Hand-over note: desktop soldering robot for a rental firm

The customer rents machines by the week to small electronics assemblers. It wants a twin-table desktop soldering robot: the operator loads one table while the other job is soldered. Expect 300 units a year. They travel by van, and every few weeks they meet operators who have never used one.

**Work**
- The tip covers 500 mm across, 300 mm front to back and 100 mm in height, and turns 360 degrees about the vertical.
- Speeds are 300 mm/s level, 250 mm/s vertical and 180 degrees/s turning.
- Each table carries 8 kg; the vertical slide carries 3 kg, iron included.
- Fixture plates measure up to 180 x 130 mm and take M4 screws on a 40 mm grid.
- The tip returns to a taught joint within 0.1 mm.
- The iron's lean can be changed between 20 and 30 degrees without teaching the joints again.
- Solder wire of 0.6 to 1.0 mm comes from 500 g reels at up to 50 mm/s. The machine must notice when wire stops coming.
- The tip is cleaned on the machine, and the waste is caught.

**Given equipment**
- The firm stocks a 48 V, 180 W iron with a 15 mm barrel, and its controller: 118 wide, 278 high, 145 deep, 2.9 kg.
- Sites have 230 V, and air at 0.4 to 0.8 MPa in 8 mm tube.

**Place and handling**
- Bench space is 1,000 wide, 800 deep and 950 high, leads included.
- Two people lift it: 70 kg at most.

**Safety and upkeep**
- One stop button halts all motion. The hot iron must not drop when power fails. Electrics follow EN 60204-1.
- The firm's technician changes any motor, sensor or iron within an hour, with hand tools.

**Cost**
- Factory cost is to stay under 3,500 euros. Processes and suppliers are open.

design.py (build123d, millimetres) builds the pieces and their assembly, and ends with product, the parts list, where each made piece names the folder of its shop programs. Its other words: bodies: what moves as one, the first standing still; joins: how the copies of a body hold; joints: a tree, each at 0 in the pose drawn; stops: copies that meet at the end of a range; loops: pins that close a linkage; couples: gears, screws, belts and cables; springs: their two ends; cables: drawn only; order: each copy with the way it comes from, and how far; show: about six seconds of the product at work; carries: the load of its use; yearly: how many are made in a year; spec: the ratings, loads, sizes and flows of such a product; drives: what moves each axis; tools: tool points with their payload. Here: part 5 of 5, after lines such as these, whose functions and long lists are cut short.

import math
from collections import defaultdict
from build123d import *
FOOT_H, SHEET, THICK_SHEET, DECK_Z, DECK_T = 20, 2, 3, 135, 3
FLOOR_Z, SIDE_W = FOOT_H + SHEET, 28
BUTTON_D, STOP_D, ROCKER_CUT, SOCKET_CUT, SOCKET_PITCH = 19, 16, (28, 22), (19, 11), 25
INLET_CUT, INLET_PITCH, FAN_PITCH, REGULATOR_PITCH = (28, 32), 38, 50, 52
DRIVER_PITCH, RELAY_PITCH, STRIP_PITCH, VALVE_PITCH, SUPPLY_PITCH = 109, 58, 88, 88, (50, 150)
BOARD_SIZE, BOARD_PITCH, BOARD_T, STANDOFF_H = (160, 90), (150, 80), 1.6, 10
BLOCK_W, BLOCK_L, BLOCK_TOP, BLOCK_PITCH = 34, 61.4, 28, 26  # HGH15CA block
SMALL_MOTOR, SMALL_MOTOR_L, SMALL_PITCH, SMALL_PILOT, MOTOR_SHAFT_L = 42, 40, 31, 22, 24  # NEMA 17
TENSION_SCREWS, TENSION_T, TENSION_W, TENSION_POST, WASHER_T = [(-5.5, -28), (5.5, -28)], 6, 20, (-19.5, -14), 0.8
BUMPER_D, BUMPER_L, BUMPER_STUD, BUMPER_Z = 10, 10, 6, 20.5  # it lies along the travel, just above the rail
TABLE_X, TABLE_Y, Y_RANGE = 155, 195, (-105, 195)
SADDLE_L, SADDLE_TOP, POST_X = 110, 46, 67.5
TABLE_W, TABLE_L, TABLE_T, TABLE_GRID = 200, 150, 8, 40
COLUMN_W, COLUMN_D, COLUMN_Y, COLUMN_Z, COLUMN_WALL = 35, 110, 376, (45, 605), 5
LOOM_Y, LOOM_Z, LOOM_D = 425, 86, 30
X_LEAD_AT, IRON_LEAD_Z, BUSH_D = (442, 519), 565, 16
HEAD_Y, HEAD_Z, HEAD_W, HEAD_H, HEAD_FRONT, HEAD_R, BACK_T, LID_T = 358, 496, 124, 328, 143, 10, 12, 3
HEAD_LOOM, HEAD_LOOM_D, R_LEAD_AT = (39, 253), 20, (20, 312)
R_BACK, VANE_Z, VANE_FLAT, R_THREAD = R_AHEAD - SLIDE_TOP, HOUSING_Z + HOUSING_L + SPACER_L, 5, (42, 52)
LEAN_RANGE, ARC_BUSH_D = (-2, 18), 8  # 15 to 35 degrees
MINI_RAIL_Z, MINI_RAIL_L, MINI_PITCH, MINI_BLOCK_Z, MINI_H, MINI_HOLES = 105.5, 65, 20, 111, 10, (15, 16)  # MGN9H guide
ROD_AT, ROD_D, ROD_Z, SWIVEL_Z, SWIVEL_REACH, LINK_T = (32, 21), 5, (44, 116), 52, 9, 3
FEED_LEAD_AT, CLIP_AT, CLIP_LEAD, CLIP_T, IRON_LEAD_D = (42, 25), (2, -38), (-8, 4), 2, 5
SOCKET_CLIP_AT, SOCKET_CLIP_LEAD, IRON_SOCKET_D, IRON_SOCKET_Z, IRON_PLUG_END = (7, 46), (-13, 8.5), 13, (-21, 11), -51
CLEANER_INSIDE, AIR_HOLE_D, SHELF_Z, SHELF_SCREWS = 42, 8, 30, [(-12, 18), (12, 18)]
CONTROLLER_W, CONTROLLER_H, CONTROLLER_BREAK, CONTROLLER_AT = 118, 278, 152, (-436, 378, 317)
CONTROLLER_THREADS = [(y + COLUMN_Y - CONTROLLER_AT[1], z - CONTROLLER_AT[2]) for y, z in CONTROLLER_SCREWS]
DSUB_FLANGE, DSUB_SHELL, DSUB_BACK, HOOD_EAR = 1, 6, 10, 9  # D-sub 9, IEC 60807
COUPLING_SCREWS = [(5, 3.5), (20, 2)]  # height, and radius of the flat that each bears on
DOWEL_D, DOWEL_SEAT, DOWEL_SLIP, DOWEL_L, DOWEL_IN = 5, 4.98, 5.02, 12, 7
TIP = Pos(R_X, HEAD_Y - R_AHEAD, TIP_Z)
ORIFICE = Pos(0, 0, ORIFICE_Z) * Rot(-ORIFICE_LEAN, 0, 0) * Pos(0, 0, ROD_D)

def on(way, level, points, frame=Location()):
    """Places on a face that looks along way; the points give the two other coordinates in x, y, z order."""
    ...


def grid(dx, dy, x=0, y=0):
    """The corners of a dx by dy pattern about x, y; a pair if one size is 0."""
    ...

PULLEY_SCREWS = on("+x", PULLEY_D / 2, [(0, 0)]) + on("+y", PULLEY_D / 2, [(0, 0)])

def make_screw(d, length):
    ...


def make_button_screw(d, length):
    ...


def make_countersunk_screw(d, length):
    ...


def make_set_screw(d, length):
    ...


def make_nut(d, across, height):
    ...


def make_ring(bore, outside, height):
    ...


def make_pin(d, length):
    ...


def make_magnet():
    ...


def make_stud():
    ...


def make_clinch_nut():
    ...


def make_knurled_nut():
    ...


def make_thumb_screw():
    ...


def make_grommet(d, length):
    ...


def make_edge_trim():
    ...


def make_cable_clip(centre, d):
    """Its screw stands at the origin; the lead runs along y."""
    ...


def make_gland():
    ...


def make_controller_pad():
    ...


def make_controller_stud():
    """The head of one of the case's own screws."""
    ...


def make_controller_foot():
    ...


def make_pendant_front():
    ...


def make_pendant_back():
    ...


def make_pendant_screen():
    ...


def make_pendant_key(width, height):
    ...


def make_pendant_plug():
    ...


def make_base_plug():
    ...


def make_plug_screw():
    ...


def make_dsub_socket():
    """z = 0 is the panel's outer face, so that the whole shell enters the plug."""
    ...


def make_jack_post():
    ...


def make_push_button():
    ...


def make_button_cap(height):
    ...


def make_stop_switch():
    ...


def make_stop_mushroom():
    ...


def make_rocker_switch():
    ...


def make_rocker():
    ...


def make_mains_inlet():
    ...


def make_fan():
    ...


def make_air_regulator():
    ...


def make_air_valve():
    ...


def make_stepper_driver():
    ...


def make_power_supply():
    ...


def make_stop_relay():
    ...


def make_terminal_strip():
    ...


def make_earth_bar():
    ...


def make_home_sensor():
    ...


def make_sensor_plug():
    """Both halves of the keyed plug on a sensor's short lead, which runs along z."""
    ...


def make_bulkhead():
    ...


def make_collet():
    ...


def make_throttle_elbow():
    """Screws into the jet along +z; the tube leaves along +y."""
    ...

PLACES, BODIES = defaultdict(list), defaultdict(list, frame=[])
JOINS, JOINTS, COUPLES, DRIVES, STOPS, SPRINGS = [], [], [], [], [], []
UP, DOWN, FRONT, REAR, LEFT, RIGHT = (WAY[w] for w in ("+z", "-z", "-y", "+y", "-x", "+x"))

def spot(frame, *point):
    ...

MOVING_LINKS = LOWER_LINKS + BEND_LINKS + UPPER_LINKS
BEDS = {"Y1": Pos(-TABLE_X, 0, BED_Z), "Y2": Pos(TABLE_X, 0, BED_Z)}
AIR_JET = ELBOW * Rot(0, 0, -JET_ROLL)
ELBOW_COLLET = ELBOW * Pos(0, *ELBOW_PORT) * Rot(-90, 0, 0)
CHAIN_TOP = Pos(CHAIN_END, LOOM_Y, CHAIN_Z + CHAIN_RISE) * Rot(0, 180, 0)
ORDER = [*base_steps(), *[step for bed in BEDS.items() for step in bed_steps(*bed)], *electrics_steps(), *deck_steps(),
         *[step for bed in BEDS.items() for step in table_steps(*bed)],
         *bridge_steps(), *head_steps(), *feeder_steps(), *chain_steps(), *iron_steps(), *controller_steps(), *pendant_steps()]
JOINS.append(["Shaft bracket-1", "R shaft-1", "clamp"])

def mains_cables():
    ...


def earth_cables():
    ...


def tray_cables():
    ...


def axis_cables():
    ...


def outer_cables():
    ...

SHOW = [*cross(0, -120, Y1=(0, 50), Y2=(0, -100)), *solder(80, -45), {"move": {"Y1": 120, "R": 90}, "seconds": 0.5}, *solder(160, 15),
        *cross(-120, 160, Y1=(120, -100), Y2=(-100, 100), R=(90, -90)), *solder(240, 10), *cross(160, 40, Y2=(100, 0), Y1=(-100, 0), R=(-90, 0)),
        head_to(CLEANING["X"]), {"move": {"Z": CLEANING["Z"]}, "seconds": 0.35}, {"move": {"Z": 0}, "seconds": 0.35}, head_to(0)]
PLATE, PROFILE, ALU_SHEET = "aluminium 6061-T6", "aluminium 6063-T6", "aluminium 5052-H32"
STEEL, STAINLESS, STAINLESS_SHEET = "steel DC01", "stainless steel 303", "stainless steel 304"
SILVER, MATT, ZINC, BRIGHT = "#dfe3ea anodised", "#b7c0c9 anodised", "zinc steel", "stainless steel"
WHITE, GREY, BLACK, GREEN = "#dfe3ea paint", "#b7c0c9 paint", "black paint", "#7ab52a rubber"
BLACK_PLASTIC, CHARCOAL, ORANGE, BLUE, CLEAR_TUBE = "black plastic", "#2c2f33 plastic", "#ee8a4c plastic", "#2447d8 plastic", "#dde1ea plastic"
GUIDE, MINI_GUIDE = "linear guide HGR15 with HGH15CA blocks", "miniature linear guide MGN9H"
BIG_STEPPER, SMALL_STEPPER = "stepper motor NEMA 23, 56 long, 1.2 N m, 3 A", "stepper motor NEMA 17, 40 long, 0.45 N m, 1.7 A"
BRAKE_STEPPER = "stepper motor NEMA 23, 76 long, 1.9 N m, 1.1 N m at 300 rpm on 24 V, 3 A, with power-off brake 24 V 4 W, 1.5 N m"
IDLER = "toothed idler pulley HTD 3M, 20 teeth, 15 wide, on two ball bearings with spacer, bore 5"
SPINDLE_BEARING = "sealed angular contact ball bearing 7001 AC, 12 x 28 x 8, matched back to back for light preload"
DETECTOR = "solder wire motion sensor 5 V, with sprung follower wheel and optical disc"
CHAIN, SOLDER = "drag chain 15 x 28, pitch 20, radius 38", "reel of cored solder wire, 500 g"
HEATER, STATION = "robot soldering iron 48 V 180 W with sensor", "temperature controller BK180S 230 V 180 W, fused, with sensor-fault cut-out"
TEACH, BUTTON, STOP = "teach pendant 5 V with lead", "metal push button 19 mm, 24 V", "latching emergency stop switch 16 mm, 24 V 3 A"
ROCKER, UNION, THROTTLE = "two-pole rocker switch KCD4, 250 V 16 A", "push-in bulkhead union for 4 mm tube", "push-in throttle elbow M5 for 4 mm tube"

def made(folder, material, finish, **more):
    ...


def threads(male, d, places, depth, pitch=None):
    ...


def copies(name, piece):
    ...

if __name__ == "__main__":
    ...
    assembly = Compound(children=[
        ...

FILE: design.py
        *copies("Controller pad", make_controller_pad()),  # Controller pad
        *copies("Controller stud", make_controller_stud()),  # Controller stud
        *copies("Controller foot", make_controller_foot()),  # Controller foot
        *copies("Pendant back", make_pendant_back()),  # Pendant back
        *copies("Pendant front", make_pendant_front()),  # Pendant front
        *copies("Pendant screen", make_pendant_screen()),  # Pendant screen
        *copies("Pendant plug", make_pendant_plug()),  # Pendant plug
        *copies("Jog key", make_pendant_key(13, 12)),  # Jog key
        *copies("Function key", make_pendant_key(13, 10)),  # Function key
        *copies("Number key", make_pendant_key(13, 10)),  # Number key
        *copies("Enter key", make_pendant_key(20, 12)),  # Enter key
        *copies("Base plug", make_base_plug()),  # Base plug
        *copies("Plug screw", make_plug_screw()),  # Plug screw
        *copies("D-sub socket", make_dsub_socket()),  # D-sub socket
        *copies("Jack post", make_jack_post()),  # Jack post
        *copies("Home sensor", make_home_sensor()),  # Home sensor
        *copies("Sensor plug", make_sensor_plug()),  # Sensor plug
        *copies("Standoff", make_ring(3, 4.2, STANDOFF_H)),  # Standoff
        *copies("Push button", make_push_button()),  # Push button
        *copies("Flat button cap", make_button_cap(2)),  # Flat button cap
        *copies("Raised button cap", make_button_cap(7)),  # Raised button cap
        *copies("Button nut", make_nut(BUTTON_D, 22, 3)),  # Button nut
        *copies("Stop switch", make_stop_switch()),  # Stop switch
        *copies("Stop mushroom", make_stop_mushroom()),  # Stop mushroom
        *copies("Stop switch nut", make_nut(STOP_D, 19, 3)),  # Stop switch nut
        *copies("Rocker switch", make_rocker_switch()),  # Rocker switch
        *copies("Heater rocker", make_rocker()),  # Heater rocker
        *copies("Mains rocker", make_rocker()),  # Mains rocker
        *copies("Mains inlet", make_mains_inlet()),  # Mains inlet
        *copies("Fan", make_fan()),  # Fan
        *copies("Air regulator", make_air_regulator()),  # Air regulator
        *copies("Air valve", make_air_valve()),  # Air valve
        *copies("Stepper driver", make_stepper_driver()),  # Stepper driver
        *copies("Power supply", make_power_supply()),  # Power supply
        *copies("Stop relay", make_stop_relay()),  # Stop relay
        *copies("Terminal strip", make_terminal_strip()),  # Terminal strip
        *copies("Earth lug", make_ring(4.3, 9, 1)),  # Earth lug
        *copies("Toothed washer", make_ring(4.3, 8, 1)),  # Toothed washer
        *copies("Toothed washer M5", make_ring(5.3, 10, 1)),  # Toothed washer M5
        *copies("Toothed washer M6", make_ring(6.4, 11, 1)),  # Toothed washer M6
        *copies("Grommet", make_grommet(BUSH_D, 8)),  # Grommet
        *copies("Small grommet", make_grommet(AIR_HOLE_D, DECK_T)),  # Small grommet
        *copies("Large grommet", make_grommet(HEAD_LOOM_D, BACK_T)),  # Large grommet
        *copies("Loom sleeve", make_ring(LOOM_D - 4, LOOM_D + 0.2, SIDE_W + COLUMN_WALL)),  # Loom sleeve
        *copies("Edge trim", make_edge_trim()),  # Edge trim
        *copies("Cable clip", make_cable_clip(CLIP_LEAD, IRON_LEAD_D)),  # Cable clip
        *copies("Socket clip", make_cable_clip(SOCKET_CLIP_LEAD, IRON_SOCKET_D)),  # Socket clip
        *copies("Earth bar", make_earth_bar()),  # Earth bar
        *copies("Stud", make_stud()),  # Stud
        *copies("Clinch nut", make_clinch_nut()),  # Clinch nut
        *copies("Washer M4", make_ring(4.3, 9, WASHER_T)),  # Washer M4
        *copies("Wide washer", make_ring(4.3, 12, 1)),  # Wide washer
        *copies("Jam nut", make_nut(4, 7, 2)),  # Jam nut
        *copies("Arc bush", make_ring(4.2, ARC_BUSH_D, 5)),  # Arc bush
        *copies("Cable gland", make_gland()),  # Cable gland
        *copies("Gland nut", make_nut(12, 17, 5)),  # Gland nut
        *copies("Bulkhead", make_bulkhead()),  # Bulkhead
        *copies("Bulkhead collet", make_collet()),  # Bulkhead collet
        *copies("Throttle elbow", make_throttle_elbow()),  # Throttle elbow
        *copies("Elbow collet", make_collet()),  # Elbow collet
        *copies("Thumb screw", make_thumb_screw()),  # Thumb screw
        *copies("Knurled nut", make_knurled_nut()),  # Knurled nut
        *copies("Magnet", make_magnet()),  # Magnet
        *copies("Locknut", make_nut(12, 18, 6)),  # Locknut
        *copies("Nut M4", make_nut(4, 7, 3.2)),  # Nut M4
        *copies("Dowel", make_pin(DOWEL_D, DOWEL_L)),  # Dowel
        *copies("Button screw M3x8", make_button_screw(3, 8)),  # Button screw M3x8
        *copies("Button screw M3x12", make_button_screw(3, 12)),  # Button screw M3x12
        *copies("Button screw M4x6", make_button_screw(4, 6)),  # Button screw M4x6
        *copies("Button screw M4x8", make_button_screw(4, 8)),  # Button screw M4x8
        *copies("Button screw M4x10", make_button_screw(4, 10)),  # Button screw M4x10
        *copies("Button screw M4x12", make_button_screw(4, 12)),  # Button screw M4x12
        *copies("Countersunk screw M3x6", make_countersunk_screw(3, 6)),  # Countersunk screw M3x6
        *copies("Countersunk screw M3x8", make_countersunk_screw(3, 8)),  # Countersunk screw M3x8
        *copies("Screw M3x6", make_screw(3, 6)),  # Screw M3x6
        *copies("Screw M3x8", make_screw(3, 8)),  # Screw M3x8
        *copies("Screw M3x12", make_screw(3, 12)),  # Screw M3x12
        *copies("Screw M3x16", make_screw(3, 16)),  # Screw M3x16
        *copies("Screw M4x6", make_screw(4, 6)),  # Screw M4x6
        *copies("Screw M4x8", make_screw(4, 8)),  # Screw M4x8
        *copies("Screw M4x10", make_screw(4, 10)),  # Screw M4x10
        *copies("Screw M4x12", make_screw(4, 12)),  # Screw M4x12
        *copies("Screw M4x16", make_screw(4, 16)),  # Screw M4x16
        *copies("Screw M4x20", make_screw(4, 20)),  # Screw M4x20
        *copies("Screw M4x30", make_screw(4, 30)),  # Screw M4x30
        *copies("Screw M4x40", make_screw(4, 40)),  # Screw M4x40
        *copies("Screw M4x45", make_screw(4, 45)),  # Screw M4x45
        *copies("Screw M5x16", make_screw(5, 16)),  # Screw M5x16
        *copies("Screw M5x30", make_screw(5, 30)),  # Screw M5x30
        *copies("Screw M6x16", make_screw(6, 16)),  # Screw M6x16
        *copies("Set screw M3x3", make_set_screw(3, 3)),  # Set screw M3x3
        *copies("Set screw M3x4", make_set_screw(3, 4)),  # Set screw M3x4
    ])

product = {
    "name": "Twin-table desktop soldering robot",
    "yearly": 300,
    "pieces": {
        "Left side member": made("left_side_member", PROFILE, SILVER),
        "Right side member": made("right_side_member", PROFILE, SILVER),
        "Front panel": made("front_panel", PROFILE, SILVER),
        "Corner angle": made("corner_angle", PROFILE, SILVER),
        "Y bed": made("y_bed", PROFILE, SILVER),
        "Y cover strip": made("y_cover_strip", PROFILE, SILVER),
        "Left column": made("left_column", PROFILE, SILVER),
        "Right column": made("right_column", PROFILE, SILVER),
        "Beam": made("beam", PROFILE, SILVER),
        "Beam cover": made("beam_cover", PROFILE, SILVER),
        "X carriage": made("x_carriage", PROFILE, SILVER),
        "Z motor bridge": made("z_motor_bridge", PROFILE, SILVER),
        "Saddle": made("saddle", PROFILE, MATT),
        "Cleaner box": made("cleaner_box", PROFILE, "black anodised"),
        "Cross member": made("cross_member", PLATE, SILVER),
        "Cheek": made("cheek", PLATE, SILVER),
        "Belt anchor": made("belt_anchor", PLATE, SILVER),
        "Tension block": made("tension_block", PLATE, SILVER),
        "Back plate": made("back_plate", PLATE, SILVER),
        "Z slide": made("z_slide", PLATE, SILVER),
        "R housing": made("r_housing", PLATE, SILVER),
        "R motor plate": made("r_motor_plate", PLATE, SILVER),
        "Shaft bracket": made("shaft_bracket", PLATE, SILVER),
        "Arc bracket": made("arc_bracket", PLATE, SILVER),
        "Iron plate": made("iron_plate", PLATE, SILVER),
        "Iron carriage": made("iron_carriage", PLATE, SILVER),
        "Iron clamp": made("iron_clamp", PLATE, SILVER),
        "Foot plate": made("foot_plate", PLATE, SILVER),
        "Spring lug": made("spring_lug", PLATE, SILVER),
        "Swivel": made("swivel", PLATE, SILVER),
        "Feeder plate": made("feeder_plate", PLATE, SILVER),
        "Release lever": made("release_lever", PLATE, SILVER),
        "Jet bracket": made("jet_bracket", PLATE, SILVER),
        "Jet arm": made("jet_arm", PLATE, SILVER),
        "Jet clamp": made("jet_clamp", PLATE, SILVER),
        "Pinch arm": made("pinch_arm", PLATE, SILVER),
        "Cleaner lid": made("cleaner_lid", ALU_SHEET, MATT),
        "Table": made("table", PLATE, MATT),
        "Feeder side": made("feeder_side", PLATE, MATT),
        "Roller plate": made("roller_plate", PLATE, MATT),
        "Spring block": made("spring_block", PLATE, MATT),
        "Outlet block": made("outlet_block", PLATE, MATT),
        "Deck": made("deck", ALU_SHEET, SILVER),
        "Left column cap": made("left_column_cap", ALU_SHEET, SILVER),
        "Right column cap": made("right_column_cap", ALU_SHEET, SILVER),
        "Motor hatch": made("motor_hatch", ALU_SHEET, SILVER),
        "Head cover": made("head_cover", ALU_SHEET, GREY),
        "Head top": made("head_top", ALU_SHEET, GREY),
        "Head bottom": made("head_bottom", ALU_SHEET, GREY),
        "Feeder cover": made("feeder_cover", ALU_SHEET, GREY),
        "Y end cap": made("y_end_cap", ALU_SHEET, "#3a3f42 paint"),
        "Controller plate": made("controller_plate", ALU_SHEET, "#b5d6e6 anodised"),
        "Floor": made("floor", STEEL, WHITE),
        "Rear panel": made("rear_panel", STEEL, WHITE),
        "Pendant hook": made("pendant_hook", "structural steel S355", WHITE),
        "Tray": made("tray", STEEL, ZINC),
        "Belt clamp": made("belt_clamp", STEEL, ZINC),
        "Home flag": made("home_flag", STEEL, ZINC),
        "Chain bracket": made("chain_bracket", STEEL, ZINC),
        "R vane": made("r_vane", STEEL, ZINC),
        "Arc nut": made("arc_nut", STAINLESS_SHEET, BRIGHT),
        "Needle link": made("needle_link", STAINLESS_SHEET, BRIGHT),
        "Waste drawer": made("waste_drawer", "stainless steel 430", BRIGHT),
        "Cleaner shelf": made("cleaner_shelf", STAINLESS_SHEET, BRIGHT),
        "Nozzle tube": made("nozzle_tube", STAINLESS_SHEET, BRIGHT),
        "Needle": made("needle", STAINLESS_SHEET, BRIGHT),
        "Outlet tube": made("outlet_tube", STAINLESS_SHEET, BRIGHT),
        "R shaft": made("r_shaft", STAINLESS, BRIGHT, threads=threads(True, 12, [Pos(0, 0, R_THREAD[1])], R_THREAD[1] - R_THREAD[0], 1)),
        "R spacer": made("r_spacer", STAINLESS, BRIGHT),
        "R sleeve": made("r_sleeve", STAINLESS, BRIGHT),
        "R outer sleeve": made("r_outer_sleeve", STAINLESS, BRIGHT),
        "Needle rod": made("needle_rod", STAINLESS, BRIGHT),
        "Jet rod": made("jet_rod", STAINLESS, BRIGHT),
        "Air jet": made("air_jet", STAINLESS, BRIGHT),
        "Pinch shaft": made("pinch_shaft", STAINLESS, BRIGHT),
        "Shaft collar": made("shaft_collar", STAINLESS, BRIGHT),
        "Wire guide": made("wire_guide", STAINLESS, BRIGHT),
        "Idler pin": made("idler_pin", "alloy steel 42CrMo4", "blackened steel"),
        "Pinch pin": made("pinch_pin", "alloy steel 42CrMo4", "blackened steel"),
        "Spool spindle": made("spool_spindle", "alloy steel 42CrMo4", ZINC),
        "Feed roller": made("feed_roller", "steel C45", "blackened steel"),
        "Pinch roller": made("pinch_roller", "steel C45", "blackened steel"),
        "Needle hub": made("needle_hub", "brass C360", "brass"),
        "Outlet funnel": made("outlet_funnel", "brass C360", "nickel"),
        "Feed gear": made("feed_gear", "brass C360", "nickel"),
        "Spool cap": made("spool_cap", "acetal (POM)", BLACK_PLASTIC),
        "Float spring": made("float_spring", "spring steel", "steel"),
        "Pinch spring": made("pinch_spring", "spring steel", "steel"),
        "Spool spring": made("spool_spring", "spring steel", "steel"),
        "Control board": made("control_board", "FR4", "green plastic"),
        "Stop block": made("stop_block", PLATE, SILVER),
        "X rail": {"bought": GUIDE, "finish": "steel", "material": "steel"},
        "Y rail": {"bought": GUIDE, "finish": "steel", "material": "steel"},
        "Z rail": {"bought": GUIDE, "finish": "steel", "material": "steel"},
        "Rail block": {"bought": GUIDE, "finish": "steel", "grams": 180, "material": "steel", "threads": threads(False, 4, on("+z", BLOCK_TOP, grid(BLOCK_PITCH, BLOCK_PITCH)), 6)},
        "Mini rail": {"bought": MINI_GUIDE, "finish": "steel", "material": "steel"},
        "Mini block": {"bought": MINI_GUIDE, "finish": "steel", "grams": 26, "material": "steel", "threads": threads(False, 3, on("+z", MINI_H, grid(*MINI_HOLES)), 4)},
        "Stepper 57": {"bought": BIG_STEPPER, "finish": BLACK, "grams": 520, "material": "steel"},
        "Stepper 57 rotor": {"bought": BIG_STEPPER, "finish": "steel", "grams": 190, "material": "steel"},
        "Brake stepper": {"bought": BRAKE_STEPPER, "finish": BLACK, "grams": 1170, "material": "steel"},
        "Brake stepper rotor": {"bought": BRAKE_STEPPER, "finish": "steel", "grams": 290, "material": "steel"},
        "Stepper 42": {"bought": SMALL_STEPPER, "finish": BLACK, "grams": 220, "material": "steel", "threads": threads(False, 3, on("+z", 0, grid(SMALL_PITCH, SMALL_PITCH)), 4.5)},
        "Stepper 42 rotor": {"bought": SMALL_STEPPER, "finish": "steel", "grams": 75, "material": "steel"},
        "Pulley": {"bought": "timing pulley HTD 3M, 20 teeth, 15 wide, bore 8, flanged, without hub", "finish": "aluminium", "material": "aluminium", "threads": threads(False, 3, PULLEY_SCREWS, 5)},
        "Idler": {"bought": IDLER, "finish": "aluminium", "material": "aluminium"},
        "Idler hub": {"bought": IDLER, "finish": "steel", "material": "steel"},
        "X belt": {"bought": "endless timing belt HTD 1263-3M-15", "finish": "black rubber", "material": "rubber"},
        "Y belt": {"bought": "endless timing belt HTD 843-3M-15", "finish": "black rubber", "material": "rubber"},
        "Z belt": {"bought": "endless timing belt HTD 564-3M-15", "finish": "black rubber", "material": "rubber"},
        "Coupling": {"bought": "shaft coupling 19 x 25, bores 5 and 8", "finish": "aluminium", "material": "aluminium", "threads": threads(False, 3, on("+x", 9.5, [(0, z) for z, _ in COUPLING_SCREWS]), 7)},
        "Bumper": {"bought": "polyurethane bumper 10 x 10, 90 Shore A, with M4 stud", "finish": "black rubber", "grams": 2, "threads": threads(True, 4, [Location()], BUMPER_STUD)},
        "Foot": {"bought": "rubber machine foot 41 x 20 with M8 stud", "finish": "black rubber", "grams": 35, "threads": threads(True, 8, [Pos(0, 0, 10)], 10)},
        "Bearing 685 inner ring": {"bought": "BEARING 685"},
        "Bearing 685 outer ring": {"bought": "BEARING 685"},
        "Bearing 7001 inner ring": {"bought": SPINDLE_BEARING, "finish": "steel", "material": "steel"},
        "Bearing 7001 outer ring": {"bought": SPINDLE_BEARING, "finish": "steel", "material": "steel"},
        "Chain link": {"bought": CHAIN, "finish": CHARCOAL, "material": "PA6"},
        "Chain fixed end": {"bought": CHAIN, "finish": CHARCOAL, "material": "PA6"},
        "Chain moving end": {"bought": CHAIN, "finish": CHARCOAL, "material": "PA6"},
        "Iron": {"bought": HEATER, "finish": BRIGHT, "grams": 100, "material": STAINLESS_SHEET, "threads": threads(True, 10, [Pos(0, 0, 20)], 6, 0.75)},
        "Tip": {"bought": "robot soldering tip 1.6, copper with 0.3 of iron plating, chromed shank, tinned face", "finish": "nickel", "material": "copper"},
        "Tip nut": {"bought": HEATER, "finish": "blackened steel", "material": STAINLESS_SHEET, "threads": threads(False, 10, [Pos(0, 0, 19.5)], 6.1, 0.75)},
        "Lead boot": {"bought": HEATER, "finish": "black rubber", "material": "silicone"},
        "Iron socket": {"bought": "GX12 line socket, 5 pins, keyed, 5 A", "finish": "nickel", "grams": 11, "threads": threads(True, 12, [Pos(0, 0, IRON_SOCKET_Z[0])], 6, 1)},
        "Iron plug": {"bought": "GX12 plug, 5 pins, keyed, 5 A", "finish": "nickel", "grams": 10, "threads": threads(False, 12, [Pos(0, 0, IRON_SOCKET_Z[0])], 7, 1)},
        "Spool": {"bought": SOLDER, "finish": "#2b4fc4 plastic", "grams": 45},
        "Solder coil": {"bought": SOLDER, "finish": "tin", "grams": 500},
        "Wire detector": {"bought": DETECTOR, "finish": BLACK_PLASTIC, "grams": 8},
        "Detector wheel": {"bought": DETECTOR, "finish": BLACK_PLASTIC, "grams": 1},
        "Controller case": {"bought": STATION, "finish": "#4a8ca3 paint", "grams": 2900, "threads": threads(False, 4, on("+x", CONTROLLER_W / 2, CONTROLLER_THREADS), 8)},
        "Controller bezel": {"bought": STATION, "finish": "#12455a paint"},
        "Controller screen": {"bought": STATION, "finish": "#14171a plastic"},
        "Controller key": {"bought": STATION, "finish": "white plastic"},
        "Controller pad": {"bought": STATION, "finish": "black plastic"},
        "Controller stud": {"bought": STATION, "finish": "blackened steel"},
        "Controller foot": {"bought": STATION, "finish": "black rubber"},
        "Pendant back": {"bought": TEACH, "finish": ORANGE, "grams": 130},
        "Pendant front": {"bought": TEACH, "finish": CHARCOAL, "grams": 260},
        "Pendant screen": {"bought": TEACH, "finish": "#14171a plastic"},
        "Pendant plug": {"bought": TEACH, "finish": ORANGE},
        "Jog key": {"bought": TEACH, "finish": "#4a4547 plastic"},
        "Function key": {"bought": TEACH, "finish": "#8fc4ee plastic"},
        "Number key": {"bought": TEACH, "finish": "white plastic"},
        "Enter key": {"bought": TEACH, "finish": "white plastic"},
        "Base plug": {"bought": "D-sub 9 plug of the pendant lead", "finish": ORANGE},
        "Plug screw": {"bought": "D-sub thumb screw M3 with moulded head", "finish": ORANGE, "grams": 2, "threads": threads(True, 3, [Pos(0, 0, 2)], 6)},
        "D-sub socket": {"bought": "D-sub 9 panel socket", "finish": ZINC, "grams": 7},
        "Jack post": {"bought": "D-sub jack post M3, hexagon 5 x 6", "finish": "nickel", "material": "brass", "threads": threads(True, 3, [Location()], 6) + threads(False, 3, [Pos(0, 0, DSUB_SHELL)], 5)},
        "Home sensor": {"bought": "slotted optical sensor 5 V with a short lead", "finish": BLACK_PLASTIC, "grams": 3},
        "Sensor plug": {"bought": "in-line cable plug and socket, 3 ways, 2 mm pitch, keyed and latched", "finish": "white plastic", "grams": 1},
        "Standoff": {"bought": "STANDOFF M3x10"},
        "Push button": {"bought": BUTTON, "finish": "chrome", "grams": 22, "threads": threads(True, BUTTON_D, [Location()], 18, 1)},
        "Flat button cap": {"bought": BUTTON, "finish": "white plastic"},
        "Raised button cap": {"bought": BUTTON, "finish": CHARCOAL},
        "Button nut": {"bought": "panel nut M19 x 1", "finish": "nickel", "material": "brass", "threads": threads(False, BUTTON_D, [Pos(0, 0, 3)], 3, 1)},
        "Stop switch": {"bought": STOP, "finish": "#f2d21f plastic", "threads": threads(True, STOP_D, [Location()], 14, 1)},
        "Stop mushroom": {"bought": STOP, "finish": "#e0283a plastic"},
        "Stop switch nut": {"bought": "panel nut M16 x 1", "finish": "nickel", "material": "brass", "threads": threads(False, STOP_D, [Pos(0, 0, 3)], 3, 1)},
        "Rocker switch": {"bought": ROCKER, "finish": BLACK_PLASTIC, "material": "PA6"},
        "Heater rocker": {"bought": ROCKER, "finish": "#1fae96 plastic"},
        "Mains rocker": {"bought": ROCKER, "finish": "#d81a20 plastic"},
        "Mains inlet": {"bought": "IEC C14 mains inlet with 5 A slow fuse and filter, 250 V", "finish": BLACK_PLASTIC, "grams": 55},
        "Fan": {"bought": "fan 60 x 15, 24 V 2 W", "finish": BLACK_PLASTIC, "grams": 35, "threads": threads(False, 4, on("+z", 0, grid(FAN_PITCH, FAN_PITCH)), 15)},
        "Air regulator": {"bought": "panel air regulator with gauge, 0.05 to 0.8 MPa", "finish": "dark grey paint", "grams": 160},
        "Air valve": {"bought": "3/2 solenoid air valve 24 V 2 W", "finish": "dark grey paint", "grams": 90},
        "Stepper driver": {"bought": "microstepping driver DM442, 20 to 40 V, 4.2 A peak", "finish": BLACK, "grams": 200},
        "Power supply": {"bought": "enclosed power supply 230 V to 24 V 14.6 A 350 W", "finish": "aluminium", "grams": 760, "threads": threads(False, 4, on("-z", 0, grid(*SUPPLY_PITCH)), 6)},
        "Stop relay": {"bought": "two-pole power relay, coil 24 V, contacts 30 A", "finish": BLACK_PLASTIC, "grams": 70},
        "Terminal strip": {"bought": "two-pole distribution terminal strip 20 A", "finish": BLACK_PLASTIC, "grams": 55},
        "Earth lug": {"bought": "earth ring terminal M4", "finish": "brass", "material": "brass"},
        "Toothed washer": {"bought": "toothed lock washer DIN 6797 M4", "finish": ZINC, "material": "steel"},
        "Toothed washer M5": {"bought": "toothed lock washer DIN 6797 M5", "finish": ZINC, "material": "steel"},
        "Toothed washer M6": {"bought": "toothed lock washer DIN 6797 M6", "finish": ZINC, "material": "steel"},
        "Grommet": {"bought": "cable grommet for a 16 mm hole", "finish": "black rubber", "material": "rubber"},
        "Small grommet": {"bought": "grommet for an 8 mm hole and a 4 mm tube", "finish": "black rubber", "material": "rubber"},
        "Large grommet": {"bought": "cable grommet for a 20 mm hole", "finish": "black rubber", "material": "rubber"},
        "Loom sleeve": {"bought": "rubber grommet sleeve 30 x 2", "finish": "black rubber", "material": "rubber"},
        "Edge trim": {"bought": "grommet strip for 2 mm sheet", "finish": "black rubber", "material": "rubber"},
        "Cable clip": {"bought": "cable clamp for a 5 mm lead, P shape", "finish": BLACK_PLASTIC, "material": "PA6"},
        "Socket clip": {"bought": "cable clip for 13 mm, P shape", "finish": BLACK_PLASTIC, "material": "PA6"},
        "Earth bar": {"bought": "earth terminal bar, 10 ways", "finish": "brass", "material": "brass"},
        "Stud": {"bought": "STUD M4x10"},
        "Clinch nut": {"bought": "CLINCH M3"},
        "Washer M4": {"bought": "ISO7089 M4"},
        "Wide washer": {"bought": "large washer DIN 9021, 4.3 x 12 x 1", "finish": ZINC, "material": "steel"},
        "Jam nut": {"bought": "ISO4035 M4"},
        "Arc bush": {"bought": "spacer bush 4.2 x 8 x 5", "finish": "nickel", "material": "brass"},
        "Cable gland": {"bought": "GLAND M12"},
        "Gland nut": {"bought": "gland nut M12 x 1.5", "finish": BLACK_PLASTIC, "threads": threads(False, 12, [Pos(0, 0, 5)], 5, 1.5)},
        "Bulkhead": {"bought": UNION, "finish": "brass", "material": "brass", "threads": threads(True, 10, [Location()], 7, 1)},
        "Bulkhead collet": {"bought": UNION, "finish": BLUE},
        "Throttle elbow": {"bought": THROTTLE, "finish": BLACK_PLASTIC, "grams": 8, "threads": threads(True, 5, [Pos(0, 0, 4)], 4)},
        "Elbow collet": {"bought": THROTTLE, "finish": BLUE},
        "Thumb screw": {"bought": "knurled thumb screw M3 x 12", "finish": BRIGHT, "material": "steel", "threads": threads(True, 3, [Location()], 12)},
        "Knurled nut": {"bought": "DIN466 M4"},
        "Magnet": {"bought": "MAGNET 5x3"},
        "Locknut": {"bought": "ISO4035 M12x1"},
        "Nut M4": {"bought": "ISO4032 M4"},
        "Dowel": {"bought": "ISO2338 5x12"},
        "Button screw M3x8": {"bought": "ISO7380 M3x8", "finish": BRIGHT},
        "Button screw M3x12": {"bought": "ISO7380 M3x12", "finish": BRIGHT},
        "Button screw M4x6": {"bought": "ISO7380 M4x6", "finish": BRIGHT},
        "Button screw M4x8": {"bought": "ISO7380 M4x8", "finish": BRIGHT},
        "Button screw M4x10": {"bought": "ISO7380 M4x10", "finish": BRIGHT},
        "Button screw M4x12": {"bought": "ISO7380 M4x12", "finish": BRIGHT},
        "Countersunk screw M3x6": {"bought": "ISO10642 M3x6", "finish": BRIGHT},
        "Countersunk screw M3x8": {"bought": "ISO10642 M3x8", "finish": BRIGHT},
        "Screw M3x6": {"bought": "ISO4762 M3x6", "finish": BRIGHT},
        "Screw M3x8": {"bought": "ISO4762 M3x8", "finish": BRIGHT},
        "Screw M3x12": {"bought": "ISO4762 M3x12", "finish": BRIGHT},
        "Screw M3x16": {"bought": "ISO4762 M3x16", "finish": BRIGHT},
        "Screw M4x6": {"bought": "ISO4762 M4x6", "finish": BRIGHT},
        "Screw M4x8": {"bought": "ISO4762 M4x8", "finish": BRIGHT},
        "Screw M4x10": {"bought": "ISO4762 M4x10", "finish": BRIGHT},
        "Screw M4x12": {"bought": "ISO4762 M4x12", "finish": BRIGHT},
        "Screw M4x16": {"bought": "ISO4762 M4x16", "finish": BRIGHT},
        "Screw M4x20": {"bought": "ISO4762 M4x20", "finish": BRIGHT},
        "Screw M4x30": {"bought": "ISO4762 M4x30", "finish": BRIGHT},
        "Screw M4x40": {"bought": "ISO4762 M4x40", "finish": BRIGHT},
        "Screw M4x45": {"bought": "ISO4762 M4x45", "finish": BRIGHT},
        "Screw M5x16": {"bought": "ISO4762 M5x16", "finish": BRIGHT},
        "Screw M5x30": {"bought": "ISO4762 M5x30", "finish": BRIGHT},
        "Screw M6x16": {"bought": "ISO4762 M6x16", "finish": BRIGHT},
        "Set screw M3x3": {"bought": "ISO4026 M3x3", "finish": BRIGHT},
        "Set screw M3x4": {"bought": "ISO4026 M3x4", "finish": BRIGHT},
    },
    "bodies": BODIES,
    # Screws and nuts on the moving bodies are set with medium threadlocker, which is no listed join
    "joins": JOINS,
    "joints": JOINTS,
    "stops": STOPS,
    "loops": [{"between": [f"chain {MOVING_LINKS}", "head"], "at": spot(CHAIN_TOP), "axis": REAR}],
    "couples": COUPLES,
    "springs": SPRINGS,
    "drives": DRIVES,
    # The 3 kg are the Z slide's rating; the sprung tip itself presses with 5 to 7 N
    "tools": [{"on": "Tip-1", "at": spot(TIP), "payload_kg": 3},
              *[{"on": f"Table-{k + 1}", "at": spot(bed, 0, TABLE_Y, SADDLE_TOP + TABLE_T), "payload_kg": 8} for k, bed in enumerate(BEDS.values())]],
    "carries": [{"on": ["Table-1"], "newtons": 80}, {"on": ["Table-2"], "newtons": 80}],
    # 230 V, 2.5 A: fused inlet > red rocker > power supply, and on through the green rocker > heater relay > temperature controller. Live and neutral are 1 mm2.
    # Earth: inlet > earth bar > a 1.5 mm2 lead each to front, sides, floor, tray, deck, rear and power supply, and the third core of the controller's cord.
    # Toothed washers bond cross members, Y beds, columns and beam to the side members; the tables drain through bare threads, saddles, blocks and rails.
    # 24 V, 14.6 A from the power supply: > stop relay > terminal strip > six drivers (1.5 mm2), and > control board (0.7 A, with the brake).
    # 5 V, 0.5 A from the control board's converter: drivers' inputs, sensors, pendant, and the 3.3 V regulator for processor and RS-232.
    # 48 V, 3.8 A from the temperature controller: heater, sensor and tip earth in the iron's five-core lead, through the drag chain to its plug behind the feeder.
    # Motors: X, Y1, Y2 and Z (3 A) and R and feed (1.7 A) each have a driver (4.2 A) and a four-core 0.5 mm2 lead; Z, R and feed go through the drag chain.
    # Five home sensors, the wire detector and six buttons each have a lead to the board's inputs; both relays, Z brake (0.17 A) and valve hang on its outputs, the fan on its 24 V.
    # The stop switch feeds both relays' coils and the Z brake. Pressed, it shuts the brake, cuts the drivers' supply and the temperature controller's mains,
    # and disables the drivers by their enable inputs too.
    # The board reads the drivers' rail back through the relay's lead, so a welded contact is seen there, but not in the heater relay; it closes the relays again only after reset. The axes have no encoders.
    "cables": mains_cables() + earth_cables() + tray_cables() + axis_cables() + outer_cables(),
    "order": ORDER,
    "show": SHOW,
    "spec": {"grams": 58000, "size": [870, None, 827], "volts": 230, "watts": 550, "hot": {"Tip-1": 400},
             "flows": [{"of": "air", "bar": 4, "in": spot(ELBOW_COLLET, 0, 0, -2), "out": spot(AIR_JET * ORIFICE, 0, 0, -ROD_D / 2), "bore": 1.5}]},
}
